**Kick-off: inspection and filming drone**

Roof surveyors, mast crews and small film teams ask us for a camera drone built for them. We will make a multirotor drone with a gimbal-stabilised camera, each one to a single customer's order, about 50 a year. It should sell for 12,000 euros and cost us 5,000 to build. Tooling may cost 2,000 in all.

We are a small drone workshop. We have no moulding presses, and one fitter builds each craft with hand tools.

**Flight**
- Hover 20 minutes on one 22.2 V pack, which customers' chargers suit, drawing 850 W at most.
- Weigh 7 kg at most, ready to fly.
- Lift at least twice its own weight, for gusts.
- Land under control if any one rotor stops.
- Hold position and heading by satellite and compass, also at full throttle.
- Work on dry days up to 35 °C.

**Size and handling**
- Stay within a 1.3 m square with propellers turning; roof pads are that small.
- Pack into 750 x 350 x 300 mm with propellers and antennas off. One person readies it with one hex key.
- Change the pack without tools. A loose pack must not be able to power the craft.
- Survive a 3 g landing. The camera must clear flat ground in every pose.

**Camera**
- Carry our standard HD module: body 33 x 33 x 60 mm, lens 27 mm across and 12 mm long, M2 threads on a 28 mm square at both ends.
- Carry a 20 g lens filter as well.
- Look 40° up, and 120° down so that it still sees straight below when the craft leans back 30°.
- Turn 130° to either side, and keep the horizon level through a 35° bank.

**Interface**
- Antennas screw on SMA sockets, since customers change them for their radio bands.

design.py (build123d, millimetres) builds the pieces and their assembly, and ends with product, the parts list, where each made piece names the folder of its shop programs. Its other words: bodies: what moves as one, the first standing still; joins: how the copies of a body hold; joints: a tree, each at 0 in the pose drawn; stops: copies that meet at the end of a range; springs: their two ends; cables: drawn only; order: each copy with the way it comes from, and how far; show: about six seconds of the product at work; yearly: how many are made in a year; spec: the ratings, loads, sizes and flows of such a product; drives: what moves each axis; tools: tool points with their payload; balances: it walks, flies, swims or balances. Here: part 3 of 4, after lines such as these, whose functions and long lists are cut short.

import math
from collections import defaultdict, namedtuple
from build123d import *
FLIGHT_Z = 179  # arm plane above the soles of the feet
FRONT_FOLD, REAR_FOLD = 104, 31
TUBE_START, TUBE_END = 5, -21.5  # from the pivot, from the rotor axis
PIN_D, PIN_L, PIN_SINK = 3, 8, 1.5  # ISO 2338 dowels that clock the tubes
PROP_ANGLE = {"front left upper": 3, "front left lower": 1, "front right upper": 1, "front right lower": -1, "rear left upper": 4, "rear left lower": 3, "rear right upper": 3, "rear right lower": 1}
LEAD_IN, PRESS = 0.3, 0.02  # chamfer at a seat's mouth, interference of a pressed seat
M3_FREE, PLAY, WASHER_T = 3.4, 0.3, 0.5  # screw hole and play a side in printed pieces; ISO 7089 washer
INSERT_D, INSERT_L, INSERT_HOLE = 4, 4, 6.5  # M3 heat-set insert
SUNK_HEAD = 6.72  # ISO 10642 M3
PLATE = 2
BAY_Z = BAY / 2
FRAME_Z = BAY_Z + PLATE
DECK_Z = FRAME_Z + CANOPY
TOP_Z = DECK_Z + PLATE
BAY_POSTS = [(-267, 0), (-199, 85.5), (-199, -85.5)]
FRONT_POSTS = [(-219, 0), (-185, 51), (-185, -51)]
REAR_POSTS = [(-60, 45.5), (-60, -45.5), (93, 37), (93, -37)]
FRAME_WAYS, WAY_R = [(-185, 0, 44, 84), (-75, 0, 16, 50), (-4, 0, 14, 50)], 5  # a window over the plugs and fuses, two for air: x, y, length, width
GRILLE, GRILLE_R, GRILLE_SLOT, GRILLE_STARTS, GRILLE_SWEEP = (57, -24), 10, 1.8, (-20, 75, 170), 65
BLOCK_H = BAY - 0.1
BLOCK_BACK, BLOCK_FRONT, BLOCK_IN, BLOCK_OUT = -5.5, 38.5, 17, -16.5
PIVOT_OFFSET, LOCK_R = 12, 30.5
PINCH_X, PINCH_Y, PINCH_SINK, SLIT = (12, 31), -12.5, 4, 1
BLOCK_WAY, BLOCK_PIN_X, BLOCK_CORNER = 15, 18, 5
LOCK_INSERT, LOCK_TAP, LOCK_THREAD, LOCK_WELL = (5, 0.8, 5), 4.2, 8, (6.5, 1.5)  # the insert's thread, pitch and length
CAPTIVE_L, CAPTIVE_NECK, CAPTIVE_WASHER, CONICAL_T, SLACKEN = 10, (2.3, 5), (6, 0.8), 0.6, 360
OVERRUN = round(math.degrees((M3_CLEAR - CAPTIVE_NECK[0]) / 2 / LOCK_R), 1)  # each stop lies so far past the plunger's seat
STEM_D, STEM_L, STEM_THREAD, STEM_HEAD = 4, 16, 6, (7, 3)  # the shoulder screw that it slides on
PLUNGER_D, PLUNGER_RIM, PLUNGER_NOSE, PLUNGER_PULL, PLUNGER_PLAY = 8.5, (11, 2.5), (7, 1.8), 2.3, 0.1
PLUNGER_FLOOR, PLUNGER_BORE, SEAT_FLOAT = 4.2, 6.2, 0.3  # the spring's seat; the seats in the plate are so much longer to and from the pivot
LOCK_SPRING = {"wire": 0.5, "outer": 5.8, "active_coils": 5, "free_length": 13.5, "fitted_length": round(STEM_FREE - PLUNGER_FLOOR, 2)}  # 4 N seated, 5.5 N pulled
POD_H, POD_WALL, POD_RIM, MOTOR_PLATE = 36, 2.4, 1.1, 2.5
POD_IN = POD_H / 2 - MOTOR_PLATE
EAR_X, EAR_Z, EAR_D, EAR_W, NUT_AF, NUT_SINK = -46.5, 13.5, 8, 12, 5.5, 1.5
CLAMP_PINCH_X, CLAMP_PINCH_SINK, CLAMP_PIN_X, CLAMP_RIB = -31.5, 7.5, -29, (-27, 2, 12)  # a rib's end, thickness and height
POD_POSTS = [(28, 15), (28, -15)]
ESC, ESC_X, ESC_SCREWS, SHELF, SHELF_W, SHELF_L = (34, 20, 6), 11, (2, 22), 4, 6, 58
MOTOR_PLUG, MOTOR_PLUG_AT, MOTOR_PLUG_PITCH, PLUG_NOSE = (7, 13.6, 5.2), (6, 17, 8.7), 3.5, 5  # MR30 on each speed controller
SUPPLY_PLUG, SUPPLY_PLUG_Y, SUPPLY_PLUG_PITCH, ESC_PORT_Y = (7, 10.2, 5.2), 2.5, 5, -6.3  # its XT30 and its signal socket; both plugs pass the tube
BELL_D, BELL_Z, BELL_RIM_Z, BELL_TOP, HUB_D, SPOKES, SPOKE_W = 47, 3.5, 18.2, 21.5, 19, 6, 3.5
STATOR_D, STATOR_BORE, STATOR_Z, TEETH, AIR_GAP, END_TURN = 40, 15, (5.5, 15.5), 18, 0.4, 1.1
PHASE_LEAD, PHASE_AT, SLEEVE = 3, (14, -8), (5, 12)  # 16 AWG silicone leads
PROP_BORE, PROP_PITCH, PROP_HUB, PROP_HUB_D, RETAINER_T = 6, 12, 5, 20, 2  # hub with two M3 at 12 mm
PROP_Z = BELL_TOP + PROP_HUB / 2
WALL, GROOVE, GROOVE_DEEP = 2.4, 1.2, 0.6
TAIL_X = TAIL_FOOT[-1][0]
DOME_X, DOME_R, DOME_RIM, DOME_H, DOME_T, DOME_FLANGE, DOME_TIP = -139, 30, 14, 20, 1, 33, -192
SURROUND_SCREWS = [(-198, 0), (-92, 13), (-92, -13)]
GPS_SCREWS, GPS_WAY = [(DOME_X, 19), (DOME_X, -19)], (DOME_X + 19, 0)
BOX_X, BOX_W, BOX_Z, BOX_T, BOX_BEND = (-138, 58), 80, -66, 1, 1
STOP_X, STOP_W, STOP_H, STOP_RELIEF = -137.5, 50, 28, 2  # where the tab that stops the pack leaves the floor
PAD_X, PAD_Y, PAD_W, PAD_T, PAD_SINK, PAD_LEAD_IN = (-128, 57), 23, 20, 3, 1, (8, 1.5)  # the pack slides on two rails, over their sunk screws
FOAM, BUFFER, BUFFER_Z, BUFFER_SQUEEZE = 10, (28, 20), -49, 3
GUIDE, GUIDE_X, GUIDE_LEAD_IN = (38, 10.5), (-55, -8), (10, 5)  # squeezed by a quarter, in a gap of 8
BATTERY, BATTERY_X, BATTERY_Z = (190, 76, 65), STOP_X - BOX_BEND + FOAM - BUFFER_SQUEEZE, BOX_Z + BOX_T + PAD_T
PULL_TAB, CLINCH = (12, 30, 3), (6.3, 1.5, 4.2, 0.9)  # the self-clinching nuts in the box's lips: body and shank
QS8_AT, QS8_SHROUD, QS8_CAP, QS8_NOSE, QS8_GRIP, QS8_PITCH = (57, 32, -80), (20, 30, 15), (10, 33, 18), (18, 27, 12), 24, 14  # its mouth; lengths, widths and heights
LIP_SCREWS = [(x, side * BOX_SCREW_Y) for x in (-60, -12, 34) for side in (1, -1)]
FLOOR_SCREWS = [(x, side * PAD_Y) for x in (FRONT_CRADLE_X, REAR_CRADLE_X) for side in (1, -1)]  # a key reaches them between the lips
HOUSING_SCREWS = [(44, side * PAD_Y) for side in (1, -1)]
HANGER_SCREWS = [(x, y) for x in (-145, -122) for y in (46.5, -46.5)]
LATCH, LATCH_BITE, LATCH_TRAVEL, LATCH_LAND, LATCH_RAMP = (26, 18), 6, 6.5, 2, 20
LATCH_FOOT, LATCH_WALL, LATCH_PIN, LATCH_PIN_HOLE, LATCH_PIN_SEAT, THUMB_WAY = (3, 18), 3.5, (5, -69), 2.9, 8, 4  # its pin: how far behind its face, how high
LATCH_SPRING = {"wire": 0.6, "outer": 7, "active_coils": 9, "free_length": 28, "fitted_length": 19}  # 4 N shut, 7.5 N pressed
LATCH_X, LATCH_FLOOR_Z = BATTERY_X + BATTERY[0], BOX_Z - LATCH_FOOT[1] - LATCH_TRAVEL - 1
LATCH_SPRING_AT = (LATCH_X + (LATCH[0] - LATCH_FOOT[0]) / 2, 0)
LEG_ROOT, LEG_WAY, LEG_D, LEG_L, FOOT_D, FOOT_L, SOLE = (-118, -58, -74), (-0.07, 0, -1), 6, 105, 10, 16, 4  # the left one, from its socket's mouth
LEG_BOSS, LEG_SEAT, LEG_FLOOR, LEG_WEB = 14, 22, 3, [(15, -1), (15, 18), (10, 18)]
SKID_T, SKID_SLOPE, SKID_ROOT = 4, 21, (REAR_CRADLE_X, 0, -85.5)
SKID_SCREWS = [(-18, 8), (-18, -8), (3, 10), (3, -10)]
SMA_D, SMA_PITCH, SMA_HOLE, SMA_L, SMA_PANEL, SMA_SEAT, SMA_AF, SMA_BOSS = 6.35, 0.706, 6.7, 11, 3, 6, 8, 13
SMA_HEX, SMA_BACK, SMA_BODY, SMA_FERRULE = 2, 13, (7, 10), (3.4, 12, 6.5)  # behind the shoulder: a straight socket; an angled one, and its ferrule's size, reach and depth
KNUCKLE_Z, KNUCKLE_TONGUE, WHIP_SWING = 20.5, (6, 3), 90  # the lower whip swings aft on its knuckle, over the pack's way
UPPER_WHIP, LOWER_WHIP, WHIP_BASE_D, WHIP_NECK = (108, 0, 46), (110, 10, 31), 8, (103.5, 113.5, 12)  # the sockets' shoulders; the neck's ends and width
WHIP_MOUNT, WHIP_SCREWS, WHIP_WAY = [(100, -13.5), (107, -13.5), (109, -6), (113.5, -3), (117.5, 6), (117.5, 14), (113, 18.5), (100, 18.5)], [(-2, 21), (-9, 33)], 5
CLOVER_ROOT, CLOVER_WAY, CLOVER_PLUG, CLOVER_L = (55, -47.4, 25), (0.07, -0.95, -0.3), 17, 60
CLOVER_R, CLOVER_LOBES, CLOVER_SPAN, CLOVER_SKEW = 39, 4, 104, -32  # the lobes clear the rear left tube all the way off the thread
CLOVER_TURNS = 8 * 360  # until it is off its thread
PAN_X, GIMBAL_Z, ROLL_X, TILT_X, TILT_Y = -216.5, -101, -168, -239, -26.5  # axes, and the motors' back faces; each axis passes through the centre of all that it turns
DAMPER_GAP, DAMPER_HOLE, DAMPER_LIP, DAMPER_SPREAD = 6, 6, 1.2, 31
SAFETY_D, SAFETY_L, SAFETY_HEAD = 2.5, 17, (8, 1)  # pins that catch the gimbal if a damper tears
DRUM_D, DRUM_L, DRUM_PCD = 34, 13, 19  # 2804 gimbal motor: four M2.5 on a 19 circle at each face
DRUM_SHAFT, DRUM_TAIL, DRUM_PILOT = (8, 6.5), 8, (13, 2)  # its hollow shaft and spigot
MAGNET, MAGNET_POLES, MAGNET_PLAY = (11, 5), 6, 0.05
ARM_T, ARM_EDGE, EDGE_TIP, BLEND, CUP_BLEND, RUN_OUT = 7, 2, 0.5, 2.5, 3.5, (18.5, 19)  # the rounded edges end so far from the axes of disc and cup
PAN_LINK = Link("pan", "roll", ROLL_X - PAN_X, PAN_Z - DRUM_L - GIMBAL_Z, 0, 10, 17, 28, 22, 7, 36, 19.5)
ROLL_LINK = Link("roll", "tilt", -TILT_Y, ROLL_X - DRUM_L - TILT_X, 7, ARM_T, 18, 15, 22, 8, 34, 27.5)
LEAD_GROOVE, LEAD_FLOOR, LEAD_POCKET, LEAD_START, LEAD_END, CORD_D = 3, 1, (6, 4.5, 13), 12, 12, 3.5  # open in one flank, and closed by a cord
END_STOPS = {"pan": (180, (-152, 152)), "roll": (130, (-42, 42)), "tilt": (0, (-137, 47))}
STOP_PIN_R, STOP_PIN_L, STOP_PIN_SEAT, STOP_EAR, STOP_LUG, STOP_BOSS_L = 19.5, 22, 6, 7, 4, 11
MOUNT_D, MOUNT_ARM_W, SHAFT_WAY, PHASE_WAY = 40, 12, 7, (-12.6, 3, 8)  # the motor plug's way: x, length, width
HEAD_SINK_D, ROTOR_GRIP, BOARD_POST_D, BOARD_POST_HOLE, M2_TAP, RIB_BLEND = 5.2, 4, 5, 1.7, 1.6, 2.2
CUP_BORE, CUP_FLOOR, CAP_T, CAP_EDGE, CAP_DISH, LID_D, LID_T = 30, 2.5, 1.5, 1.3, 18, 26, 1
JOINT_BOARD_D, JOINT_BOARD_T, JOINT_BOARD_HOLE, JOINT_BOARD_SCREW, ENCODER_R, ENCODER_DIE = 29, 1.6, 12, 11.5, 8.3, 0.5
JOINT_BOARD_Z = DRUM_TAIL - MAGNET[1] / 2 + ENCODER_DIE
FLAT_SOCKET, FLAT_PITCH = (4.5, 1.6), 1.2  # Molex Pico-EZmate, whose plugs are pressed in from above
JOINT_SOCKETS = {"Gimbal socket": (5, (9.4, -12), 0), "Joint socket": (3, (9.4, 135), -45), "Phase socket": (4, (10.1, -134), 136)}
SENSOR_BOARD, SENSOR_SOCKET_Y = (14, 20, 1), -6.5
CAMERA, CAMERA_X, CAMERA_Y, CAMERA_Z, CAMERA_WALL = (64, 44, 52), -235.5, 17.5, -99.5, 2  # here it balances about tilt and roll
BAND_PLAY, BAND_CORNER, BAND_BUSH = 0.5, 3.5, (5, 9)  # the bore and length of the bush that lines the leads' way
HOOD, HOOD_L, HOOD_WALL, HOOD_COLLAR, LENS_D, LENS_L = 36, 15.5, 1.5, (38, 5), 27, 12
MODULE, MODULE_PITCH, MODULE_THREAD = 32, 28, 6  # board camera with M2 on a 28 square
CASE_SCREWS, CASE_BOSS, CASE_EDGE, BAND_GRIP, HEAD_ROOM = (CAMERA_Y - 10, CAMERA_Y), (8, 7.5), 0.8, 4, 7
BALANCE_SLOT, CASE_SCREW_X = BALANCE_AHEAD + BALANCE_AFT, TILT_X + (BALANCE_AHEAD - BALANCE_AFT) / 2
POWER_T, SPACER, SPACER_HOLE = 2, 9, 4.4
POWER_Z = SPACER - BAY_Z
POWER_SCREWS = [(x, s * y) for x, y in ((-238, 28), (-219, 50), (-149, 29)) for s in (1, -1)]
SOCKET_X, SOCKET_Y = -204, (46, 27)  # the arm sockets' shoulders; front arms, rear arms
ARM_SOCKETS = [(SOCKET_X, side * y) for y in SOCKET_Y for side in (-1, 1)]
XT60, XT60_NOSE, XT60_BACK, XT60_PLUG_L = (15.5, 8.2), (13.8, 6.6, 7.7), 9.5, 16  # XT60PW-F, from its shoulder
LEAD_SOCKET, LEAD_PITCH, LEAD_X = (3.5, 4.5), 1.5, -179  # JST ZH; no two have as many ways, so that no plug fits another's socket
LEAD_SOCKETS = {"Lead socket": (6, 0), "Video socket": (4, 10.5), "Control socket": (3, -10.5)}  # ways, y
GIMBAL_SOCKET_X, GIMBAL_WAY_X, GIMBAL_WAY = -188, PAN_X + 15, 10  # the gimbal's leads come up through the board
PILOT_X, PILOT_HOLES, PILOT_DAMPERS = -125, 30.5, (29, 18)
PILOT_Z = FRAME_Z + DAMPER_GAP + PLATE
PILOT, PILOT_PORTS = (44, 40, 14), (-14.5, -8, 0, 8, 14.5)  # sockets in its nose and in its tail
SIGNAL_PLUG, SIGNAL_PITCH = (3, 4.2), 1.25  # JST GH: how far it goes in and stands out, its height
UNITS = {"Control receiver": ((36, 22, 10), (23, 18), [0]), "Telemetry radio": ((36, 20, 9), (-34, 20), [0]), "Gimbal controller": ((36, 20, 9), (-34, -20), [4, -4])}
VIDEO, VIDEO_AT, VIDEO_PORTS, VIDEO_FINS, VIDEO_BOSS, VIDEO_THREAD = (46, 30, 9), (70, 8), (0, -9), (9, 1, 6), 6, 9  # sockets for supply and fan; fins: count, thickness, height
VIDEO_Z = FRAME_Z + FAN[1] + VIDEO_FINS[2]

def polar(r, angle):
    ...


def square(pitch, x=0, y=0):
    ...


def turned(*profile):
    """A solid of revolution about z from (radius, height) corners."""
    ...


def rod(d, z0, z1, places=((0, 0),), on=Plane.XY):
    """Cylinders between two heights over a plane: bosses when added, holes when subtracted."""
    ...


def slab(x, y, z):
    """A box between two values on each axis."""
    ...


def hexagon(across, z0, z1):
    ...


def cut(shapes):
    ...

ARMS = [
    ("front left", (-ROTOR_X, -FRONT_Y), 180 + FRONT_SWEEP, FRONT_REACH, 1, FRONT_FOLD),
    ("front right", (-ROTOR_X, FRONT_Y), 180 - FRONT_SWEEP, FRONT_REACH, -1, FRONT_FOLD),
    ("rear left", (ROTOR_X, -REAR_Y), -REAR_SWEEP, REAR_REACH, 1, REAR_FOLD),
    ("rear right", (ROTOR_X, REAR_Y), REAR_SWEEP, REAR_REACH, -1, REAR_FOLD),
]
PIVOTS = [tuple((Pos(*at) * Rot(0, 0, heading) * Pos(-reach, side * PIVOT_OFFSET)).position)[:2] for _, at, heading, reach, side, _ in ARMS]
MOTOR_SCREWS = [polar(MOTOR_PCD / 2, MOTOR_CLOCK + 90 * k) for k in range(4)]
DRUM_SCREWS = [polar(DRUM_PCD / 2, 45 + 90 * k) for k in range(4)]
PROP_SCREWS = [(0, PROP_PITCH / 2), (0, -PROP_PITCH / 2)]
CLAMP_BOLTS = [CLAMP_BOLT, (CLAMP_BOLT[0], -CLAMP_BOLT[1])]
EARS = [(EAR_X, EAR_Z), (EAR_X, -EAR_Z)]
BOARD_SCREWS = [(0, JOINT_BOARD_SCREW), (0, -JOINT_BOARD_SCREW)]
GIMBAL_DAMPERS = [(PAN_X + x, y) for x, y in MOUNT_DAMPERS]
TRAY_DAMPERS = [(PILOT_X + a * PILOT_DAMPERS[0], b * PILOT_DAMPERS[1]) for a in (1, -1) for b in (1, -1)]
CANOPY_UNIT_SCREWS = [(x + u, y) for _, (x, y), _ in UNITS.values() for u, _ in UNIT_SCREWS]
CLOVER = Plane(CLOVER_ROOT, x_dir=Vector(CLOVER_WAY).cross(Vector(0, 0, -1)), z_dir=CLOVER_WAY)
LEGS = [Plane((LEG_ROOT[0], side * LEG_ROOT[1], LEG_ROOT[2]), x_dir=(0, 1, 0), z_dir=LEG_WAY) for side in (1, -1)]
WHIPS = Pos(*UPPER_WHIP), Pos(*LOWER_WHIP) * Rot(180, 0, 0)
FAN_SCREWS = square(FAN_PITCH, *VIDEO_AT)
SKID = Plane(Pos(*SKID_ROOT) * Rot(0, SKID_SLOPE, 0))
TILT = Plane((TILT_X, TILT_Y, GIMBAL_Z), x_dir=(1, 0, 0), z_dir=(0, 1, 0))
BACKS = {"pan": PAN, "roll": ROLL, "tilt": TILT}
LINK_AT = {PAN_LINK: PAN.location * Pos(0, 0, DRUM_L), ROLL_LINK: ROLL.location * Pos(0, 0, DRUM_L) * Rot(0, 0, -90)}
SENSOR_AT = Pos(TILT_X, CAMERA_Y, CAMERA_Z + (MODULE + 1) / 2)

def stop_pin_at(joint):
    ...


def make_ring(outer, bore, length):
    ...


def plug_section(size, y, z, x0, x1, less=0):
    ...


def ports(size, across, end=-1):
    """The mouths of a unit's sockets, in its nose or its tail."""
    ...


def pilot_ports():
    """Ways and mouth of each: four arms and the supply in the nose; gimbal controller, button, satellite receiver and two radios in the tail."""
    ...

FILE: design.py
def make_battery():
    l, w, h = BATTERY
    with BuildPart() as part:
        add(slab((0, l), (-w / 2, w / 2), (0, h)))
        fillet(part.edges(), 1.5)
        add(slab((l, l + PULL_TAB[0]), (-PULL_TAB[1] / 2, PULL_TAB[1] / 2), (h / 2, h / 2 + PULL_TAB[2])))
    return part.part


def make_battery_socket():
    length = QS8_SHROUD[0]
    with BuildPart() as part:
        add([plug_section(QS8_SHROUD, 0, 0, -length, 0), plug_section(QS8_CAP, 0, 0, -length - QS8_CAP[0], -length)])
        cut(plug_section(QS8_NOSE, 0, 0, -QS8_NOSE[0] - PLAY, 0))
    return part.part


def make_battery_plug():
    with BuildPart() as part:
        add([plug_section(QS8_NOSE, 0, 0, -QS8_NOSE[0], 0, 0.05), plug_section(QS8_CAP, 0, 0, 0, QS8_GRIP)])
        chamfer(part.faces().sort_by(Axis.X)[0].edges(), 1)
    return part.part


def keyed(width, height, x0, x1):
    """The section of an XT60, whose bevelled side is its key."""
    with BuildPart() as part:
        add(slab((x0, x1), (-width / 2, width / 2), ((XT60[1] - height) / 2, (XT60[1] + height) / 2)))
        chamfer(part.edges().filter_by(Axis.X).group_by(Axis.Y)[0], height / 3.5)
    return part.part


def make_arm_socket():
    with BuildPart() as part:
        add([keyed(*XT60, -XT60_BACK, 0), keyed(*XT60_NOSE[:2], 0, XT60_NOSE[2])])
    return part.part


def make_arm_plug():
    width, height, length = XT60_NOSE
    with BuildPart() as part:
        add(keyed(*XT60, 0, XT60_PLUG_L))
        cut(keyed(width - 2 * PRESS, height - 2 * PRESS, 0, length + PLAY))
    return part.part


def make_socket(length, width, height):
    with BuildPart() as part:
        Box(length, width, height, align=(Align.CENTER, Align.CENTER, Align.MIN))
    return part.part


def make_flat_socket(name):
    return make_socket(FLAT_SOCKET[0], (JOINT_SOCKETS[name][0] + 1.5) * FLAT_PITCH, FLAT_SOCKET[1])


def make_lead_socket(name):
    return make_socket(LEAD_SOCKET[0], (LEAD_SOCKETS[name][0] + 1) * LEAD_PITCH, LEAD_SOCKET[1])

def make_damper():
    half = [(4.5, DAMPER_GAP / 2 + PLATE), (DAMPER_HOLE / 2, DAMPER_GAP / 2 + PLATE), (DAMPER_HOLE / 2, DAMPER_GAP / 2), (4.5, DAMPER_GAP / 2), (5.5, 1.2)]
    half = [(1.8, DAMPER_GAP / 2 + PLATE + DAMPER_LIP), (3.8, DAMPER_GAP / 2 + PLATE + DAMPER_LIP)] + half
    return turned(*half, *[(r, -z) for r, z in half[::-1]])


def make_sma_socket():
    with BuildPart() as part:
        add(hexagon(SMA_AF, -SMA_HEX, 0))
        add(rod(SMA_D, 0, SMA_L) + rod(SMA_D - 1, -SMA_BACK / 2, -SMA_HEX) + rod(SMA_FERRULE[0], -SMA_BACK, -SMA_HEX))
    return part.part


def make_angled_sma_socket():
    """Its lead leaves along -x."""
    (body, deep), (ferrule, reach, depth) = SMA_BODY, SMA_FERRULE
    with BuildPart() as part:
        add(hexagon(SMA_AF, -SMA_HEX, 0))
        add(rod(SMA_D, 0, SMA_L) + rod(body, -deep, -SMA_HEX) + rod(ferrule, -reach, 0, [(0, -depth)], Plane.YZ))
    return part.part


def make_antenna(*steps):
    """A rod of (diameter, end) steps that screws on an SMA socket."""
    profile, z = [(0, SMA_L), (SMA_D / 2, SMA_L), (SMA_D / 2, SMA_SEAT)], SMA_SEAT
    for d, end in steps:
        profile += [(d / 2, z), (d / 2, end - d / 6)]
        z = end
    return turned(*profile, (d / 3, z), (0, z))


def make_whip_knuckle():
    """The plug and fork of the swivel whip; the slot's floor and its front wall are the stops."""
    r, (wide, thick) = WHIP_BASE_D / 2, (size / 2 + 0.02 for size in KNUCKLE_TONGUE)
    with BuildPart() as part:
        with BuildSketch(Plane.XZ):
            Polygon((-r, SMA_SEAT), (r, SMA_SEAT), (r, KNUCKLE_Z + r), (-r, KNUCKLE_Z + r), align=None)
            fillet(vertices().sort_by_distance((r, KNUCKLE_Z + r, 0))[0], r)
        extrude(amount=r, both=True)
        add(rod(WHIP_BASE_D - 0.1, SMA_SEAT, KNUCKLE_Z + r), mode=Mode.INTERSECT)
        cut(rod(SMA_D, SMA_SEAT, SMA_L) + [slab((-wide, r), (-thick, thick), (KNUCKLE_Z - wide, KNUCKLE_Z + r))])
        add(rod(2, -thick, thick, [(0, KNUCKLE_Z)], Plane.XZ))
    return part.part


def make_swivel_whip(sleeve_end, d, end):
    r, (wide, thick) = WHIP_BASE_D / 2, KNUCKLE_TONGUE
    start = KNUCKLE_Z + r + 0.5
    with BuildPart() as part:
        add(turned((0, start), (r, start), (r, sleeve_end - 1), (d / 2, sleeve_end), (d / 2, end - d / 6), (d / 3, end), (0, end)))
        add(rod(wide, -thick / 2, thick / 2, [(0, KNUCKLE_Z)], Plane.XZ) + [slab((-wide / 2, wide / 2), (-thick / 2, thick / 2), (KNUCKLE_Z, start))])
        cut(rod(2.05, -thick, thick, [(0, KNUCKLE_Z)], Plane.XZ))
    return part.part


def make_cloverleaf_plug():
    with BuildPart() as part:
        add(hexagon(SMA_AF, SMA_SEAT, CLOVER_PLUG))
        cut(rod(SMA_D, SMA_SEAT, SMA_L))
    return part.part


def make_cloverleaf():
    """Stem and four skewed wire lobes."""
    hub = Vector(0, 0, CLOVER_L - 3)
    with BuildPart() as part:
        add(turned((0, CLOVER_PLUG), (3.2, CLOVER_PLUG), (3.2, 27), (2.3, 27), (2.3, 41), (3.7, 45), (3.7, CLOVER_L - 1), (2.7, CLOVER_L), (0, CLOVER_L)))
        for k in range(CLOVER_LOBES):
            lobe = Plane(Pos(hub) * Rot(0, 0, 360 * k / CLOVER_LOBES) * Rot(CLOVER_SKEW, 0, 0))
            with BuildSketch(lobe):
                for r, half, start, mode in ((CLOVER_R + 0.4, CLOVER_SPAN / 2, 0.6, Mode.ADD), (CLOVER_R - 0.4, CLOVER_SPAN / 2 - 1.2, 1.6, Mode.SUBTRACT)):
                    with BuildLine():
                        Polyline(polar(r, half), (start, 0), polar(r, -half))
                        ThreePointArc(polar(r, -half), (r, 0), polar(r, half))
                    make_face(mode=mode)
            extrude(amount=0.4, both=True)
    return part.part


def make_screw(d, length, head_d, head_h, key, domed=False):
    r = head_d / 2
    with BuildPart() as part:
        add(turned((0, -length), (d / 2, -length), (d / 2, 0), (r, 0), *([(r, 0.2 * head_h), (0.8 * r, 0.65 * head_h), (0.48 * r, head_h)] if domed else [(r, 0.9 * head_h), (0.9 * r, head_h)]), (0, head_h)))
        cut(hexagon(key, 0.4 * head_h, head_h))
    return part.part


def make_captive_screw():
    with BuildPart() as part:
        add(make_screw(3, CAPTIVE_L, 5.5, 3, 2.5))
        cut(Pos(0, 0, -CAPTIVE_NECK[1]) * make_ring(4, *CAPTIVE_NECK))
    return part.part


def make_sunk_screw(length):
    r = SUNK_HEAD / 2
    with BuildPart() as part:
        add(turned((0, -length), (1.5, -length), (1.5, 1.5 - r), (r, 0), (0, 0)))
        cut(hexagon(2, -1.1, 0))
    return part.part


def make_shoulder_screw():
    (head, h), r = STEM_HEAD, STEM_D / 2
    with BuildPart() as part:
        add(turned((0, -STEM_THREAD), (1.5, -STEM_THREAD), (1.5, 0), (r, 0), (r, STEM_L), (head / 2, STEM_L), (head / 2, STEM_L + h), (0, STEM_L + h)))
        cut(hexagon(2, STEM_L + 1, STEM_L + h))
    return part.part


def make_nut(d, across, height, collar=0):
    with BuildPart() as part:
        add(hexagon(across, 0, height))
        if collar:
            add(rod(across - 0.4, height, height + collar))
        cut(rod(d, 0, height + collar))
    return part.part


def make_insert():
    with BuildPart() as part:
        add(rod(INSERT_D, -INSERT_L, 0))
        cut(rod(3, -INSERT_L, 0))
    return part.part


def make_dowel(length):
    r = PIN_D / 2
    return turned((0, 0), (r - 0.3, 0), (r, 0.3), (r, length - 0.3), (r - 0.3, length), (0, length))


# ================================================================ where each copy stands, and the order of assembly
FLIGHT = Pos(0, 0, FLIGHT_Z)
HERE = Location()
FLIP = Rot(180, 0, 0)
UP, DOWN, AFT, AHEAD, RIGHT, LEFT = (0, 0, 1), (0, 0, -1), (1, 0, 0), (-1, 0, 0), (0, 1, 0), (0, -1, 0)
PLACES, BODIES = defaultdict(list), defaultdict(list, frame=[])
JOINS, JOINTS, STOPS, SPRINGS, DRIVES, CABLES, ORDER = [], [], [], [], [], [], []


def point(at, *xyz):
    return [round(v, 3) for v in (FLIGHT * at * Pos(*xyz)).position]


def direction(at, way):
    return [round(v, 5) for v in ((at * Pos(*way)).position - at.position).normalized()]


def copy_of(piece, at, body="frame"):
    PLACES[piece].append(FLIGHT * at)
    BODIES[body].append(f"{piece}-{len(PLACES[piece])}")
    return BODIES[body][-1]


def come(steps, copies, at=HERE, way=UP, travel=40):
    steps.append({"put": copies, "from": direction(at, way), "travel": travel})
    return copies


def fit(steps, piece, at, body="frame", way=UP, travel=40):
    """One copy, which comes in along one of its own axes; the first of a group is just laid down."""
    name = copy_of(piece, at, body)
    come(steps, [name], at, way, travel) if steps else steps.append({"put": [name]})
    return name


def fit_all(steps, piece, at, places, z=0, body="frame", flip=False, travel=16):
    """Copies at several places on one face, from above it or, flipped, from below."""
    turn = FLIP if flip else HERE
    return come(steps, [copy_of(piece, at * Pos(x, y, z) * turn, body) for x, y in places], at * turn, UP, travel)


def fit_group(steps, name, inner, at=HERE, way=UP, travel=60):
    steps.append({"group": name, "steps": inner})
    come(steps, ["@" + name], at, way, travel)


def join(how, copies, *others):
    JOINS.extend([copy, other, how] for copy in ([copies] if isinstance(copies, str) else copies) for other in others)


def inserts(steps, host, at, places, z=0, body="frame", flip=False):
    join("press", fit_all(steps, "Insert M3", at, places, z, body, flip, 6), host)  # knurled, and melted in with a hot iron


def plug_in(plug, socket):
    join("press", plug, socket)  # sprung contacts grip it, and a hand pulls it out again


def button_in(rubbers, *plates):
    join("snap", rubbers, *plates)  # a rubber lip is pulled through each hole


def hinge(name, on, moves, at, way=UP, **more):
    JOINTS.append({"name": name, "type": "hinge", "on": on, "moves": moves, "at": point(at, 0, 0, 0), "axis": direction(at, way), **more})


def slide(name, on, at, way, travel, **more):
    JOINTS.append({"name": name, "type": "slide", "on": on, "moves": name, "at": point(at, 0, 0, 0), "axis": direction(at, way), "range": [0, travel], **more})


def stop(joint, value, *between):
    STOPS.append({"joint": joint, "at": value, "between": list(between)})


def seated(copy, spring, at, first, second):
    SPRINGS.append({"copy": copy, "from": [first, point(at, 0, 0, 0)], "to": [second, point(at, 0, 0, spring["fitted_length"])]})


def build_motor(name, arm, at, hand):
    """A bought outrunner on its plate; `at` is the plate's outer face."""
    steps, rotor = [], at * Rot(0, 0, hand * PROP_ANGLE[name])
    fit(steps, "Motor plate", at * Pos(0, 0, -MOTOR_PLATE), arm)
    fixed = [copy_of(piece, at, arm) for piece in ("Stator", "Winding", "Motor base", "Lead sleeve")]
    turning = [copy_of(piece, rotor, name) for piece in ("Magnet ring", "Motor bell", "Motor shaft")]
    come(steps, fixed + turning, at, UP, 6)
    fit_all(steps, "Screw M3x6", at, MOTOR_SCREWS, -MOTOR_PLATE, arm, True, 8)
    hinge(name, arm, name, at)
    # 380 rpm/V gives 0.025 N m/A: 0.4 N m at 16 A, 0.6 N m at 24 A
    DRIVES.append({"joint": name, "by": [fixed[0], turning[0]], "rated": 0.4, "peak": 0.6, "speed": 6900 * 6})
    return steps, rotor


def build_propeller(name, rotor, hand):
    fit(ORDER, "Upper propeller" if hand > 0 else "Lower propeller", rotor * Pos(0, 0, PROP_Z) * (HERE if hand > 0 else FLIP), name, (0, 0, hand), 12)
    fit(ORDER, "Propeller retainer", rotor * Pos(0, 0, BELL_TOP + PROP_HUB), name, UP, 8)
    fit_all(ORDER, "Cap screw M3x12", rotor, PROP_SCREWS, BELL_TOP + PROP_HUB + RETAINER_T, name)


def pod_place(arm):
    _, at, heading, *_ = arm
    return Pos(*at) * Rot(0, 0, heading)


def build_arm(arm):
    name, _, _, reach, side, _ = arm
    end, pod, body, steps, pod_steps, rotors = name.split()[0].capitalize(), pod_place(arm), name + " arm", [], [], []
    root = pod * Pos(-reach, 0, 0) * (HERE if side > 0 else FLIP)
    tube = fit(steps, end + " tube", pod * Pos(TUBE_START - reach, 0, 0), body)
    block = fit(steps, "Arm block", root, body, AHEAD)
    join("press", fit(steps, "Dowel", root * Pos(BLOCK_PIN_X, BLOCK_IN - PIN_SINK - PIN_L, 0) * Rot(-90, 0, 0), body, UP, 10), block)
    fit_all(steps, "Cap screw M3x16", root, [(x, PINCH_Y) for x in PINCH_X], BLOCK_H / 2 - PINCH_SINK, body, travel=22)
    for turn in (FLIP, HERE):
        well = pod * Pos(LOCK_R - reach, side * PIVOT_OFFSET) * turn * Pos(0, 0, BLOCK_H / 2 - LOCK_WELL[1])
        fit(steps, "Lock insert", well * Pos(0, 0, -LOCK_INSERT[2]), body, travel=10)
    join("press", fit(steps, "Cable bush", root * Pos(BLOCK_BACK, 0, 0) * Rot(0, 90, 0), body, DOWN, 10), block)
    shell = fit(pod_steps, end + " pod shell", pod, body)
    clamp = fit(pod_steps, "Tip clamp", pod, body, UP, 36)
    fit_group(steps, name + " pod", pod_steps, pod, AFT, 32)
    join("press", fit(steps, "Dowel", pod * Pos(CLAMP_PIN_X, 0, POD_IN - PIN_L), body, UP, 12), clamp)
    fit_all(steps, "Cap screw M3x16", pod, [(CLAMP_PINCH_X, PINCH_Y)], POD_IN - CLAMP_PINCH_SINK, body, travel=28)
    across = pod * Rot(90, 0, 0)
    come(steps, [copy_of("Nut M3", across * Pos(*at, NUT_SINK - EAR_W / 2) * FLIP * Rot(0, 0, 30), body) for at in EARS], across, DOWN, 14)
    fit_all(steps, "Cap screw M3x16", across, EARS, EAR_W / 2, body, travel=24)
    join("clamp", tube, block, clamp, shell)
    for turn in (HERE, FLIP):
        shelf = pod * turn * Pos(0, 0, SHELF / 2)
        controller = fit(steps, "Speed controller", shelf, body, UP, 20)
        for piece, at in (("Supply plug", (ESC_X - ESC[0] / 2, SUPPLY_PLUG_Y, ESC[2] / 2)), ("Signal plug", (ESC_X - ESC[0] / 2, ESC_PORT_Y, ESC[2] / 2)), ("Motor plug", MOTOR_PLUG_AT)):
            plug_in(fit(steps, piece, shelf * Pos(*at), body, AHEAD, PLUG_NOSE + 1), controller)
    fit_all(steps, "Cap screw M2x18", pod, [(x, 0) for x in ESC_SCREWS], SHELF / 2 + ESC[2], body, travel=30)
    fit_all(steps, "Nut M2", pod, [(x, 0) for x in ESC_SCREWS], -SHELF / 2 - ESC[2], body, True)
    for level, hand, turn in (("lower", -1, FLIP), ("upper", 1, HERE)):
        at = pod * turn * Pos(0, 0, POD_H / 2)
        motor, rotor = build_motor(f"{name} {level}", body, at, hand)
        fit_group(steps, f"{name} {level} motor", motor, at, UP, 10)
        if hand < 0:
            fit_all(steps, "Pod standoff", pod, POD_POSTS, -POD_IN, body, travel=38)
        fit_all(steps, "Black screw M3x8", at, CLAMP_BOLTS + POD_POSTS, 0, body)
        rotors.append((f"{name} {level}", rotor, hand))
    fit_group(ORDER, body, steps, HERE, UP, 30)
    fit(ORDER, "Captive washer", well, body, travel=4)
    return rotors


def build_joint(steps, name, housing, parent, child):
    """A gimbal motor on its housing, with the board that drives it and reads its angle."""
    at = BACKS[name].location
    piece, mouth = ("Pan stop pin", STOP_BOSS_L) if name == "pan" else ("Stop pin", 0)
    pin = fit(steps, piece, at * Pos(*stop_pin_at(name), mouth - STOP_PIN_SEAT), parent, travel=STOP_BOSS_L + 2)
    join("glue" if name == "pan" else "press", pin, housing)
    stator, rotor = copy_of("Gimbal stator", at, parent), copy_of("Gimbal rotor", at, child)
    motor_steps = [{"put": [stator, rotor]}]
    join("glue", fit(motor_steps, "Encoder magnet", at * Pos(0, 0, -DRUM_TAIL), child, DOWN, MAGNET[1] + 1), rotor)  # epoxy, flush with the shaft's end
    fit_group(steps, name + " motor", motor_steps, at, UP, 20)
    fit_all(steps, "Screw M2.5x6", at, DRUM_SCREWS, -CUP_FLOOR, parent, True, 36)
    board_at, board_steps = at * Pos(0, 0, -JOINT_BOARD_Z) * FLIP, []
    board = fit(board_steps, "Joint board", board_at, parent)
    for piece, (_, place, heading) in JOINT_SOCKETS.items():
        join("solder", fit(board_steps, piece, board_at * Pos(*polar(*place), JOINT_BOARD_T) * Rot(0, 0, heading), parent, travel=4), board)
    fit_group(steps, name + " board", board_steps, board_at, UP, 30)
    fit_all(steps, "Tapping screw" if name == "pan" else "Cap screw M2x6", at, BOARD_SCREWS, -JOINT_BOARD_Z - JOINT_BOARD_T, parent, True, 32)
    # The magnet's field repeats every 120 degrees, which spans the roll. At power-up the tilt is placed by the camera's inertial sensor, and the pan turns slowly to its stop
    hinge(name, parent, child, at, range=list(END_STOPS[name][1]))
    # 145 rpm/V gives 0.057 N m/A: 0.035 N m at 0.6 A, 0.05 N m at 0.9 A, where the board caps its duty at 83% of 12 V on 11 ohms
    DRIVES.append({"joint": name, "by": [stator, rotor], "rated": 0.035, "peak": 0.05, "speed": 180})
    return pin


def build_camera():
    at, steps, sensor_steps, l = Pos(CAMERA_X, CAMERA_Y, CAMERA_Z), [], [], CAMERA[0] / 2
    ahead = at * Rot(0, -90, 0)
    case = fit(steps, "Camera case", at, "camera")
    inserts(steps, case, at, [(CASE_SCREW_X - CAMERA_X, y - CAMERA_Y) for y in CASE_SCREWS], -CAMERA[2] / 2, "camera", True)
    camera, lens = copy_of("Camera", ahead, "camera"), copy_of("Lens", ahead * Pos(0, 0, l - CAMERA_WALL + LENS_L - 2), "camera")
    module = [{"put": [camera, lens]}]
    join("glue", lens, camera)  # the camera's own front glass, which comes fitted
    sensor = fit(sensor_steps, "Camera inertial sensor", SENSOR_AT, "camera")
    join("solder", fit(sensor_steps, "Joint socket", SENSOR_AT * Pos(0, SENSOR_SOCKET_Y, SENSOR_BOARD[2]) * Rot(0, 0, -90), "camera", travel=4), sensor)
    fit_group(module, "sensor board", sensor_steps, travel=6)
    join("glue", sensor, camera)
    fit_group(steps, "camera module", module, at, AHEAD, 70)
    fit_all(steps, "Cap screw M2x6", ahead, square(MODULE_PITCH), -l, "camera", True)
    fit(steps, "Camera front", at, "camera", AHEAD, 20)
    fit(steps, "Lens hood", ahead * Pos(0, 0, l), "camera", UP, 16)
    fit_all(steps, "Cap screw M2x8", ahead, square(MODULE_PITCH), l + CAMERA_WALL, "camera", travel=26)
    return steps


def build_gimbal():
    """Each lead is fed out of its cup, along its groove and up the shaft, three-way plug first, as its link goes on."""
    steps, arms = [], {}
    mount = housing = fit(steps, "Gimbal mount", HERE, way=UP)
    for name, piece, at, parent, child in (("pan", "Pan arm", LINK_AT[PAN_LINK], "frame", "pan arm"), ("roll", "Roll arm", LINK_AT[ROLL_LINK], "pan arm", "roll arm"),
                                           ("tilt", "Camera cradle", TILT.location * Pos(0, 0, DRUM_L), "roll arm", "camera")):
        pin = build_joint(steps, name, housing, parent, child)
        arms[name] = housing = fit(steps, piece, at, child)
        fit_all(steps, "Screw M2.5x8", at, DRUM_SCREWS, ROTOR_GRIP, child)
        for angle in END_STOPS[name][1]:
            stop(name, angle, housing, pin)
    join("press", fit(steps, "Cradle bush", at, "camera", travel=BAND_BUSH[1] + 2), housing)
    fit_group(steps, "camera", build_camera(), HERE, RIGHT, 45)
    fit_all(steps, "Black screw M3x8", HERE, [(CASE_SCREW_X, y) for y in CASE_SCREWS], CAMERA_Z - CAMERA[2] / 2 - BAND_GRIP, "camera", True)
    join("glue", fit(steps, "Roll lid", LINK_AT[ROLL_LINK] * Pos(0, 0, ARM_T - LID_T), "roll arm", UP, 6), arms["roll"])  # on tape that peels off for service
    for link, at in LINK_AT.items():
        name, arm = link.turned_by, arms[link.turned_by]
        join("press", fit(steps, name.capitalize() + " cord", at, name + " arm", LEFT, 12), arm)
        join("snap", fit(steps, "Joint cap", BACKS[link.carries].location * Pos(0, 0, -link.cup_l), name + " arm", DOWN, 12), arm)
    return steps, mount


def sma_socket(steps, piece, at, way):
    fit(steps, piece, at, way=way, travel=16)
    fit(steps, "SMA nut", at * Pos(0, 0, SMA_PANEL), travel=14)


def build_carrier():
    steps, rear, box_steps = [], [], []
    cradle = fit(steps, "Front cradle", HERE)
    inserts(steps, cradle, HERE, HANGER_SCREWS, -FRAME_Z)
    inserts(steps, cradle, HERE, FLOOR_SCREWS[:2], BOX_Z)
    for at in (plane.location for plane in LEGS):
        leg = fit(steps, "Leg", at, travel=LEG_SEAT + 2)
        fit_all(steps, "Black screw M3x8", at, [(0, 0)], -LEG_SEAT - LEG_FLOOR, flip=True, travel=10)
        join("press", fit(steps, "Foot", at, travel=FOOT_L), leg)
    tail = fit(rear, "Rear cradle", HERE)
    inserts(rear, tail, HERE, FLOOR_SCREWS[2:], BOX_Z)
    inserts(rear, tail, SKID.location, SKID_SCREWS, flip=True)
    fit(rear, "Skid", SKID.location * Pos(0, 0, -SKID_T), way=DOWN)
    fit_all(rear, "Black screw M3x8", SKID.location, SKID_SCREWS, -SKID_T, flip=True)
    fit_group(steps, "rear cradle", rear, HERE, AFT, 20)
    box = fit(box_steps, "Battery box", HERE)
    join("press", fit_all(box_steps, "Clinch nut", HERE, LIP_SCREWS, BAY_Z - BOX_T, flip=True, travel=4), box)
    buffer = fit(box_steps, "Pack buffer", Plane.YZ.location * Pos(0, BUFFER_Z, STOP_X - BOX_BEND), travel=6)
    guides = come(box_steps, [copy_of("Pack guide", Pos(x, y + FOAM / 2, BAY_Z - BOX_T) * Rot(90, 0, 0)) for x in GUIDE_X for _, y in LIP_SCREWS[:2]], HERE, DOWN, 6)
    join("glue", [buffer, *guides], box)
    fit_group(steps, "battery box", box_steps)
    fit_all(steps, "Battery pad", HERE, [(0, PAD_Y), (0, -PAD_Y)], BOX_Z + BOX_T, travel=6)
    fit_all(steps, "Sunk screw M3x8", HERE, FLOOR_SCREWS, BATTERY_Z - PAD_SINK)
    return steps, box, buffer


def build_latch(box):
    """The socket hangs on the power board's leads, which are pressed into the front cradle's keyholes."""
    steps, latch_steps, seat = [], [], Pos(*LATCH_SPRING_AT, LATCH_FLOOR_Z)
    housing = fit(steps, "Latch housing", HERE)
    inserts(steps, housing, HERE, HOUSING_SCREWS, BOX_Z)
    seated(fit(steps, "Latch spring", seat, travel=28), LATCH_SPRING, seat, "frame", "pack latch")
    latch = fit(latch_steps, "Pack latch", HERE, "pack latch")
    pin = fit(latch_steps, "Stop pin", Pos(LATCH_X + LATCH_PIN[0], LATCH[1] / 2 - LATCH_PIN_SEAT, LATCH_PIN[1]) * Rot(-90, 0, 0), "pack latch", travel=10)
    join("press", pin, latch)
    fit_group(steps, "latch", latch_steps, travel=22)
    fit(steps, "Battery socket", Pos(*QS8_AT), way=AHEAD, travel=QS8_SHROUD[0] + 2)
    fit_group(ORDER, "latch housing", steps, way=AFT, travel=35)
    fit_all(ORDER, "Sunk screw M3x8", HERE, HOUSING_SCREWS, BATTERY_Z - PAD_SINK)
    slide("pack latch", "frame", seat, DOWN, LATCH_TRAVEL)
    stop("pack latch", 0, latch, box)
    stop("pack latch", LATCH_TRAVEL, pin, housing)
    return latch, pin


def build_power_board():
    steps, z = [], POWER_Z + POWER_T
    board = fit(steps, "Power board", Pos(0, 0, POWER_Z))
    outlets = fit_all(steps, "Arm socket", HERE, ARM_SOCKETS, z)
    small = [fit(steps, piece, Pos(LEAD_X, y, z)) for piece, (_, y) in LEAD_SOCKETS.items()] + [fit(steps, "Gimbal socket", Pos(GIMBAL_SOCKET_X, 0, z))]
    spacers = fit_all(steps, "Board spacer", HERE, POWER_SCREWS, POWER_Z, flip=True)
    join("solder", [*outlets, *small, *spacers], board)
    return steps, outlets


def build_frame_plate():
    steps, tray_steps = [], []
    plate = fit(steps, "Frame plate", Pos(0, 0, BAY_Z))
    fit_all(steps, "Canopy standoff", HERE, FRONT_POSTS + REAR_POSTS, FRAME_Z)
    fit_all(steps, "Screw M3x8", HERE, FRONT_POSTS + REAR_POSTS, BAY_Z, flip=True)
    units = {piece: fit(steps, piece, Pos(*at, FRAME_Z)) for piece, (_, at, _) in UNITS.items()}
    fit_all(steps, "Screw M3x6", HERE, CANOPY_UNIT_SCREWS, BAY_Z, flip=True)
    fit(steps, "Fan", Pos(*VIDEO_AT, FRAME_Z))
    units["Video transmitter"] = fit(steps, "Video transmitter", Pos(*VIDEO_AT, VIDEO_Z))
    fit_all(steps, "Cap screw M3x16", HERE, FAN_SCREWS, BAY_Z, flip=True, travel=20)
    button_in(fit(steps, "Edge strip", Pos(*FRAME_WAYS[0][:2], BAY_Z + PLATE / 2), travel=6), plate)
    dampers = fit_all(steps, "Damper", HERE, TRAY_DAMPERS, FRAME_Z + DAMPER_GAP / 2)
    tray = fit(tray_steps, "Controller tray", Pos(PILOT_X, 0, PILOT_Z - PLATE))
    pilot = fit(tray_steps, "Flight controller", Pos(PILOT_X, 0, PILOT_Z))
    fit_all(tray_steps, "Screw M3x6", HERE, square(PILOT_HOLES, PILOT_X), PILOT_Z - PLATE, flip=True)
    fit_group(steps, "flight controller", tray_steps, travel=12)
    button_in(dampers, plate, tray)
    return steps, plate, units, pilot


def plug_in_avionics(units, pilot):
    """With the canopy still open; the power board's plugs are pressed in through the frame plate's window."""
    sockets = [(ways, Pos(PILOT_X, 0, PILOT_Z) * at, pilot) for ways, at in pilot_ports()]
    sockets += [(4, Pos(*place, FRAME_Z) * at, units[piece]) for piece, (size, place, across) in UNITS.items() for at in ports(size, across)]
    sockets += [(4, Pos(*VIDEO_AT, VIDEO_Z) * at, units["Video transmitter"]) for at in ports(VIDEO, VIDEO_PORTS)]
    for ways, at, unit in sockets:
        plug_in(fit(ORDER, "Signal plug" if ways == 4 else "Pilot plug", at, way=AHEAD, travel=SIGNAL_PLUG[0] + 1), unit)


def build_fold(k, upper_plate, lower_plate):
    """The plunger holds the arm, open or folded. The screw above takes up its play in flight; it is slackened by a turn to fold."""
    name, _, heading, _, side, fold = ARMS[k]
    body, lock, clamp, at = name + " arm", name + " lock", name + " clamp", Pos(*PIVOTS[k]) * Rot(0, 0, heading) * Pos(LOCK_R, 0)
    under = at * FLIP * Pos(0, 0, FRAME_Z)
    plunger = fit(ORDER, "Lock plunger", under, lock, travel=6)
    seated(fit(ORDER, "Lock spring", under * Pos(0, 0, PLUNGER_FLOOR), body, travel=12), LOCK_SPRING, under * Pos(0, 0, PLUNGER_FLOOR), lock, body)
    stem = fit(ORDER, "Shoulder screw", at * FLIP * Pos(0, 0, BLOCK_H / 2 - LOCK_WELL[1]), body, travel=STEM_L + STEM_THREAD + 2)
    fit(ORDER, "Washer M3", at * Pos(0, 0, FRAME_Z), body, travel=6)
    fit(ORDER, "Conical washer", at * Pos(0, 0, FRAME_Z + WASHER_T), body, travel=6)
    screw = fit(ORDER, "Captive screw", at * Pos(0, 0, FRAME_Z + WASHER_T + CONICAL_T), clamp, travel=16)
    JOINTS.append({"name": clamp, "type": "screw", "on": body, "moves": clamp, "at": point(at, 0, 0, FRAME_Z), "axis": list(UP), "pitch": 0.5, "range": [0, SLACKEN]})
    # Both rear arms fold first: so the craft stands 12 degrees from tipping, even without its pack
    first = {"video antenna": CLOVER_TURNS} if side > 0 else {}  # once off its thread it is laid aside
    if k < 2:
        first |= {rear + " fold": REAR_FOLD for rear, *_ in ARMS[2:]} | {rear + part: value for rear, *_ in ARMS[2:] for part, value in ((" lock", PLUNGER_PULL), (" clamp", SLACKEN))} | {"video antenna": CLOVER_TURNS}
    hinge(name + " fold", "frame", body, Pos(*PIVOTS[k]), (0, 0, side), range=[-OVERRUN, fold + OVERRUN], holds_by=[plunger, lower_plate], after={clamp: SLACKEN, lock: PLUNGER_PULL, **first})
    slide(lock, body, under, UP, PLUNGER_PULL)
    for angle in (-OVERRUN, fold + OVERRUN):
        stop(name + " fold", angle, screw, upper_plate)
    stop(lock, 0, plunger, lower_plate)
    stop(lock, PLUNGER_PULL, plunger, stem)

def build_antennas():
    fit(ORDER, "Upper whip", WHIPS[0], travel=8)
    knuckle, whip = come(ORDER, [copy_of("Whip knuckle", WHIPS[1]), copy_of("Lower whip", WHIPS[1], "lower whip")], WHIPS[1], UP, 14)
    hinge("lower whip", "frame", "lower whip", WHIPS[1] * Pos(0, 0, KNUCKLE_Z), RIGHT, range=[0, WHIP_SWING], holds_by=[knuckle, whip])
    for angle in (0, WHIP_SWING):
        stop("lower whip", angle, whip, knuckle)
    come(ORDER, [copy_of(piece, CLOVER.location, "video antenna") for piece in ("Cloverleaf plug", "Cloverleaf")], CLOVER.location, UP, 6)
    JOINTS.append({"name": "video antenna", "type": "screw", "on": "frame", "moves": "video antenna", "at": point(CLOVER.location, 0, 0, 0), "axis": direction(CLOVER.location, UP),
                   "pitch": SMA_PITCH, "range": [0, CLOVER_TURNS], "comes_out": True})
    return whip


def build_pack(buffer, latch, pin, whip):
    """It goes in last, with every antenna on. For a change its plug is pulled, the lower whip is swung aft and the latch pressed down."""
    at, travel = Pos(BATTERY_X, 0, BATTERY_Z), BOX_X[1] - BATTERY_X + 10
    battery = fit(ORDER, "Battery", at, "pack", AFT, travel)
    ORDER[-1]["aside"] = {latch: [0, 0, -LATCH_TRAVEL], pin: [0, 0, -LATCH_TRAVEL], whip: [0, 2 * BOX_W, 0]}
    slide("pack", "frame", at, AFT, travel, comes_out=True, holds_by=[latch, battery], after={"pack latch": LATCH_TRAVEL, "lower whip": WHIP_SWING})
    stop("pack", 0, battery, buffer)
    fit(ORDER, "Battery plug", Pos(*QS8_AT), "pack plug", AFT, 2 * QS8_NOSE[0])
    slide("pack plug", "frame", Pos(*QS8_AT), AFT, 2 * QS8_NOSE[0], loose=True)


def build_rear_cover():
    steps, mount_steps = [], []
    fit(steps, "Rear cover", HERE)
    sma_socket(steps, "SMA socket", CLOVER.location, DOWN)
    mount, wall = fit(mount_steps, "Whip mount", HERE), Plane.YZ.offset(TAIL_X).location
    inserts(mount_steps, mount, wall, WHIP_SCREWS, flip=True)
    for at in WHIPS:
        sma_socket(mount_steps, "Angled SMA socket", at, AHEAD)
    fit_group(steps, "whip mount", mount_steps, way=AFT, travel=20)
    fit_all(steps, "Screw M3x6", wall, WHIP_SCREWS, -WALL, flip=True)
    return steps


def build_deck():
    steps, surround_steps = [], []
    deck = fit(steps, "Deck", Pos(0, 0, DECK_Z))
    join("glue", fit(steps, "Arming button", Pos(*GRILLE, DECK_Z), way=DOWN), deck)
    button_in(fit(steps, "Grommet", Pos(*GPS_WAY, DECK_Z + PLATE / 2), travel=6), deck)
    fit(steps, "Satellite receiver", Pos(DOME_X, 0, TOP_Z))
    fit(steps, "Dome", Pos(0, 0, TOP_Z))
    inserts(surround_steps, fit(surround_steps, "Dome surround", Pos(0, 0, TOP_Z)), HERE, SURROUND_SCREWS, TOP_Z, flip=True)
    fit_group(steps, "dome surround", surround_steps)
    fit_all(steps, "Screw M3x6", HERE, GPS_SCREWS + SURROUND_SCREWS, DECK_Z, flip=True)
    return steps


def build_craft():
    lower = fit(ORDER, "Lower plate", Pos(0, 0, -FRAME_Z))
    fit_all(ORDER, "Bay standoff", HERE, BAY_POSTS, -BAY_Z)
    fit_all(ORDER, "Screw M3x8", HERE, BAY_POSTS, -FRAME_Z, flip=True)
    fit_all(ORDER, "Fold pivot", HERE, PIVOTS, -BAY_Z)
    fit_all(ORDER, "Washer M3", HERE, PIVOTS, -FRAME_Z, flip=True)
    fit_all(ORDER, "Screw M3x8", HERE, PIVOTS, -FRAME_Z - WASHER_T, flip=True)
    dampers = fit_all(ORDER, "Damper", HERE, GIMBAL_DAMPERS, -FRAME_Z - DAMPER_GAP / 2, flip=True)
    pins = fit_all(ORDER, "Safety pin", HERE, GIMBAL_DAMPERS[:2], DAMPER_LIP - BAY_Z, travel=SAFETY_L + 2)
    board, outlets = build_power_board()
    fit_group(ORDER, "power board", board, travel=30)
    fit_all(ORDER, "Screw M3x6", HERE, POWER_SCREWS, -FRAME_Z, flip=True)
    carrier, box, buffer = build_carrier()
    fit_group(ORDER, "battery carrier", carrier, way=DOWN, travel=40)
    fit_all(ORDER, "Screw M3x6", HERE, HANGER_SCREWS, -BAY_Z)
    latch = build_latch(box)
    rotors = [rotor for arm in ARMS for rotor in build_arm(arm)]
    for outlet, at in zip(outlets, PLACES["Arm socket"]):
        plug_in(fit(ORDER, "Arm plug", FLIGHT.inverse() * at, way=AFT, travel=XT60_NOSE[2] + 1), outlet)
    fit(ORDER, "Bumper", HERE, travel=30)
    steps, plate, units, pilot = build_frame_plate()
    fit_group(ORDER, "frame plate", steps, travel=12)
    fit_all(ORDER, "Cap screw M3x8", HERE, BAY_POSTS, FRAME_Z)
    fit_all(ORDER, "Washer M3", HERE, PIVOTS, FRAME_Z)
    fit_all(ORDER, "Cap screw M3x8", HERE, PIVOTS, FRAME_Z + WASHER_T)
    fit_all(ORDER, "Screw M3x6", HERE, LIP_SCREWS, FRAME_Z)
    for k in range(len(ARMS)):
        build_fold(k, plate, lower)
    gimbal, mount = build_gimbal()
    fit_group(ORDER, "gimbal", gimbal, way=DOWN, travel=20)
    button_in(dampers, lower, mount)
    for pin, at in zip(pins, GIMBAL_DAMPERS):
        # The pins hang free in their dampers, so that they pass on no vibration; each washer is pushed on over a barb
        join("press", fit(ORDER, "Safety washer", Pos(*at, DAMPER_LIP - BAY_Z - SAFETY_L + 1), way=DOWN, travel=4), pin)
    plug_in_avionics(units, pilot)
    fit(ORDER, "Front cover", HERE)
    fit_group(ORDER, "rear cover", build_rear_cover(), travel=45)
    fit_group(ORDER, "deck", build_deck(), travel=20)
    fit_all(ORDER, "Cap screw M3x8", HERE, FRONT_POSTS + REAR_POSTS, TOP_Z)
    whip = build_antennas()
    for rotor in rotors:
        build_propeller(*rotor)
    build_pack(buffer, *latch, whip)


build_craft()


# ================================================================ wiring
# Every lead is made up with its plugs beforehand: its smaller plug passes each bush, bore and channel on its way
RED, DARK, SIGNAL, COAX = "red rubber", "black rubber", "white plastic", "#9a6a3a plastic"
# The bows that pay out when the left arms fold: x, y and heading
FRONT_BOW, REAR_BOW = [(-166.5, -37.5, 0), (-155.5, -48.5, -90)], [(-160, -25, 0), (-148, -37, -90), (-136, -49, 0)]
PORT_Z, PORT_NOSE, PORT_TAIL = PILOT_Z + PILOT[2] / 2, PILOT_X - PILOT[0] / 2 - SIGNAL_PLUG[0], PILOT_X + PILOT[0] / 2 + SIGNAL_PLUG[0]
WAY_X, SIGNAL_Z, FLOOR_Z, FINE, MICRO_COAX = -172, POWER_Z + POWER_T + XT60[1] + 1, FRAME_Z + 4, 0.7, 0.8  # the gimbal's wires are 28 AWG
WIRE_PITCH, WIRE_Z = 0.9, JOINT_BOARD_T + FLAT_SOCKET[1] / 2


def via(xyz, way, at=HERE, body="frame"):
    return [body, point(at, *xyz), direction(at, way)]


def lead(d, finish, *through):
    CABLES.append({"d": d, "finish": finish, "through": list(through)})


def alongside(bow, side, offset, z):
    return [via((0, offset, z), AFT, Pos(x, side * y) * Rot(0, 0, side * heading)) for x, y, heading in bow]


def from_the_controller(y):
    """Out of the flight controller's nose and down through the window."""
    return [via((PORT_NOSE, y, PORT_Z), AHEAD), via((WAY_X, y, FRAME_Z + 2), DOWN), via((WAY_X, y, SIGNAL_Z + 6), DOWN)]


def into(piece, k=0, aside=0):
    """The back of a plug in the nose of a unit in the canopy."""
    (length, _, height), (x, y), across = UNITS[piece]
    return via((x - length / 2 - SIGNAL_PLUG[0], y + across[k] + aside, FRAME_Z + height / 2), AFT)


def wire_arm(k):
    name, _, _, reach, side, _ = ARMS[k]
    pod, body, front = pod_place(ARMS[k]), name + " arm", k < 2
    plug_y, plug_z, esc_u, esc_z = ARM_SOCKETS[k][1], POWER_Z + POWER_T + XT60[1] / 2, ESC_X - ESC[0] / 2, SHELF / 2 + ESC[2] / 2
    bow = FRONT_BOW if front else REAR_BOW

    def down_the_tube(v, z, last_u, *plug):
        return [via((u, v, z), AFT, pod, body) for u in (BLOCK_BACK - 1 - reach, 40 - reach, last_u)] + [via(plug, AFT, pod, body)]

    for level in (1, -1):
        for pole, finish in ((1, RED), (-1, DARK)):
            plug = esc_u - SUPPLY_PLUG[0], level * SUPPLY_PLUG_Y + pole * SUPPLY_PLUG_PITCH / 2, level * esc_z
            lead(3, finish, via((SOCKET_X + XT60_PLUG_L, plug_y + 3 * pole, plug_z + 1.7 * level), AFT), *alongside(bow[:-1], side, 1.6 * pole, plug_z + 1.7 * level),
                 *alongside(bow[-1:], side, 1.6 * pole, plug_z - 1 + 1.7 * level), *down_the_tube(1.6 * pole, 1.6 * level, TUBE_END - 8.5, *plug))
        y = PILOT_PORTS[0 if front else 1]
        bay = [(WAY_X - 6, y, 180), (WAY_X - 16, -27, -90), (WAY_X - 6, -37.5, 0), *bow] if front else [(WAY_X + 6, y, 0), (bow[1][0], -28, -90), *bow[1:]]
        lead(1.5, SIGNAL, *from_the_controller(side * y + (-level if front else level)), *alongside(bay, side, level, SIGNAL_Z),
             *down_the_tube(-4.8 * level, 2, TUBE_END - 3, esc_u - SIGNAL_PLUG[0], level * ESC_PORT_Y, level * esc_z))
        # The phase leads loop back to their plug, so that a motor lifts off before it is unplugged
        at, (x, middle), (plug_x, plug_v, up), bend = pod * (HERE if level > 0 else FLIP), PHASE_AT, MOTOR_PLUG_AT, 3 * PHASE_LEAD
        back, z = plug_x - MOTOR_PLUG[0], SHELF / 2 + up
        for pin in (1, 0, -1):
            v, end_v = middle - pin * MOTOR_PLUG_PITCH, plug_v + pin * MOTOR_PLUG_PITCH
            way = [((x, v, POD_H / 2 + STATOR_Z[0] - END_TURN), DOWN), ((x, v, z + bend), DOWN), ((x - bend, v, z), AHEAD), ((back, v, z), AHEAD),
                   ((back - (end_v - v) / 2, (v + end_v) / 2, z), RIGHT), ((back, end_v, z), AFT)]
            lead(PHASE_LEAD, DARK, *[via(*step, at, body) for step in way])


def through_the_link(link, k):
    """Wire k of four, from the shaft through pocket and groove into the next cup: bunched at first, then side by side."""
    at, body, x, r = LINK_AT[link], link.turned_by + " arm", link.reach + link.gap + link.thick - ARM_T / 2, link.outside - ARM_T / 2
    up, y, flat = WIRE_PITCH / 2 * (-1) ** k, -LEAD_FLOOR - WIRE_PITCH * (k // 2 + 0.55), -LEAD_FLOOR - WIRE_PITCH * (k + 0.5)
    level = min(max(link.reach + JOINT_BOARD_Z + WIRE_Z, x - 1.1), x + 1.1)
    way = [((-up, y, -2), UP), ((-up, y, 0), UP), ((ARM_T / 2, y, ARM_T / 2 + up), AFT), ((x - r, y, ARM_T / 2 + up), AFT), ((x - up, y, ARM_T / 2 + r), UP), ((level, flat, link.drop - RUN_OUT[1]), UP)]
    wall = link.drop - CUP_BORE / 2
    beside_the_inlet = [((level, flat - 1.2, wall + 0.8), (0.04, -0.35, 1)), ((level + 1, flat - 2.3, wall + 4), (0.35, -0.1, 1))]
    return [via(*step, at, body) for step in way + ([((level, flat, wall), UP)] if k < 3 else beside_the_inlet)]


def wire_gimbal():
    """Supply, bus and return run from board to board and end at the camera's sensor. The camera's own coaxial lead runs beside them without a break."""
    boards = [(BACKS[name].location * Pos(0, 0, -JOINT_BOARD_Z) * FLIP, body) for name, body in (("pan", "frame"), ("roll", "pan arm"), ("tilt", "roll arm"))]
    inlet, outlet, motor = (Pos(*polar(*place), WIRE_Z) * Rot(0, 0, heading) * Pos(FLAT_SOCKET[0] / 2, 0) for _, place, heading in JOINT_SOCKETS.values())
    half, bend, board_z, way_x = FLAT_SOCKET[0] / 2, 3, POWER_Z + POWER_T + FLAT_SOCKET[1] / 2, GIMBAL_WAY_X - PAN_X
    side, sensor_z = CAMERA_Y - (MODULE + 1) / 2, SENSOR_AT.position.Z + SENSOR_BOARD[2] + FLAT_SOCKET[1] / 2
    to_axis, to_way = JOINT_SOCKETS["Joint socket"][1][0] - half, way_x - inlet.position.X

    def from_the_outlet(at, body, v):
        return [via(*step, at * outlet, body) for step in (((0, v, 0), AFT), ((to_axis - bend, v, 1), AFT), ((to_axis, v, 1 - bend), DOWN))]

    def over_the_magnet(at, body):
        return [via((3.2, -3.2, WIRE_Z + 1.2), (-1, 1, 0), at, body), via((1.1, -1.1, WIRE_Z + 1.2 - bend), DOWN, at, body)]

    pan = boards[0][0]
    for k, finish in enumerate((RED, RED, SIGNAL, DARK, DARK), -2):
        y = k * FLAT_PITCH
        lead(FINE, finish, via((GIMBAL_SOCKET_X - half, y, board_z), AHEAD), via((GIMBAL_WAY_X + bend, y + inlet.position.Y * 0.8, board_z + 1), AHEAD),
             via((to_way, y, to_way), DOWN, pan * inlet), via((0, y, 0), AHEAD, pan * inlet))
    for k, finish in enumerate((DARK, SIGNAL, RED)):
        v = (1 - k) * FLAT_PITCH
        for link, here, (at, body) in zip(LINK_AT, boards, boards[1:]):
            lead(FINE, finish, *from_the_outlet(*here, v), *through_the_link(link, k), via((0, v, 0), AHEAD, at * inlet, body))
        up_the_side = [((side - 1.4 - bend, GIMBAL_Z + 1), RIGHT), ((side - 1.4, GIMBAL_Z + 1 + bend), UP), ((side - 1.4, sensor_z - bend + 1), UP), ((side - 1.4 + bend, sensor_z + 1), RIGHT),
                       ((CAMERA_Y + SENSOR_SOCKET_Y - half, sensor_z), RIGHT)]
        lead(FINE, finish, *from_the_outlet(*boards[2], v), *[via((TILT_X + v, y, z), heading, body="camera") for (y, z), heading in up_the_side])
        for at, body in boards:
            pin = motor * Pos(0, -FLAT_PITCH / 2 - v)
            toward = (Vector(pin.position.X, pin.position.Y) - Vector(PHASE_WAY[0], v)).normalized()
            lead(FINE, RED, *[via((PHASE_WAY[0], v, z), UP, at, body) for z in (-JOINT_BOARD_Z, 0.8)], via(Vector(PHASE_WAY[0], v, 3.2) + toward * 2.4, tuple(toward), at, body), via((0, 0, 0), AHEAD, at * pin, body))
    floor = [(-15, -2), (-55, -2), (-92, 27), (GIMBAL_WAY_X + 25, 27)]
    lead(MICRO_COAX, COAX, via((VIDEO_AT[0] - VIDEO[0] / 2, VIDEO_AT[1] - 4.5, VIDEO_Z + 2), AHEAD), *[via((x, y, FLOOR_Z - 1.8), AHEAD) for x, y in floor],
         via((GIMBAL_WAY_X - 2.4, -3, FRAME_Z - 8), DOWN), via((way_x - 2.4, -3, WIRE_Z + 1.6 + bend), DOWN, pan), via((way_x - 2.4 - bend, -3.5, WIRE_Z + 1.6), (-6, -1, 0), pan), *over_the_magnet(*boards[0]),
         *[step for link, board in zip(LINK_AT, boards[1:]) for step in through_the_link(link, 3) + [via((6.3, -5.5, WIRE_Z + 1.6), (-2, 1, 0), *board)] + over_the_magnet(*board)],
         *[via((TILT_X, y, GIMBAL_Z - 1.8), RIGHT, body="camera") for y in (side - 6, side)])
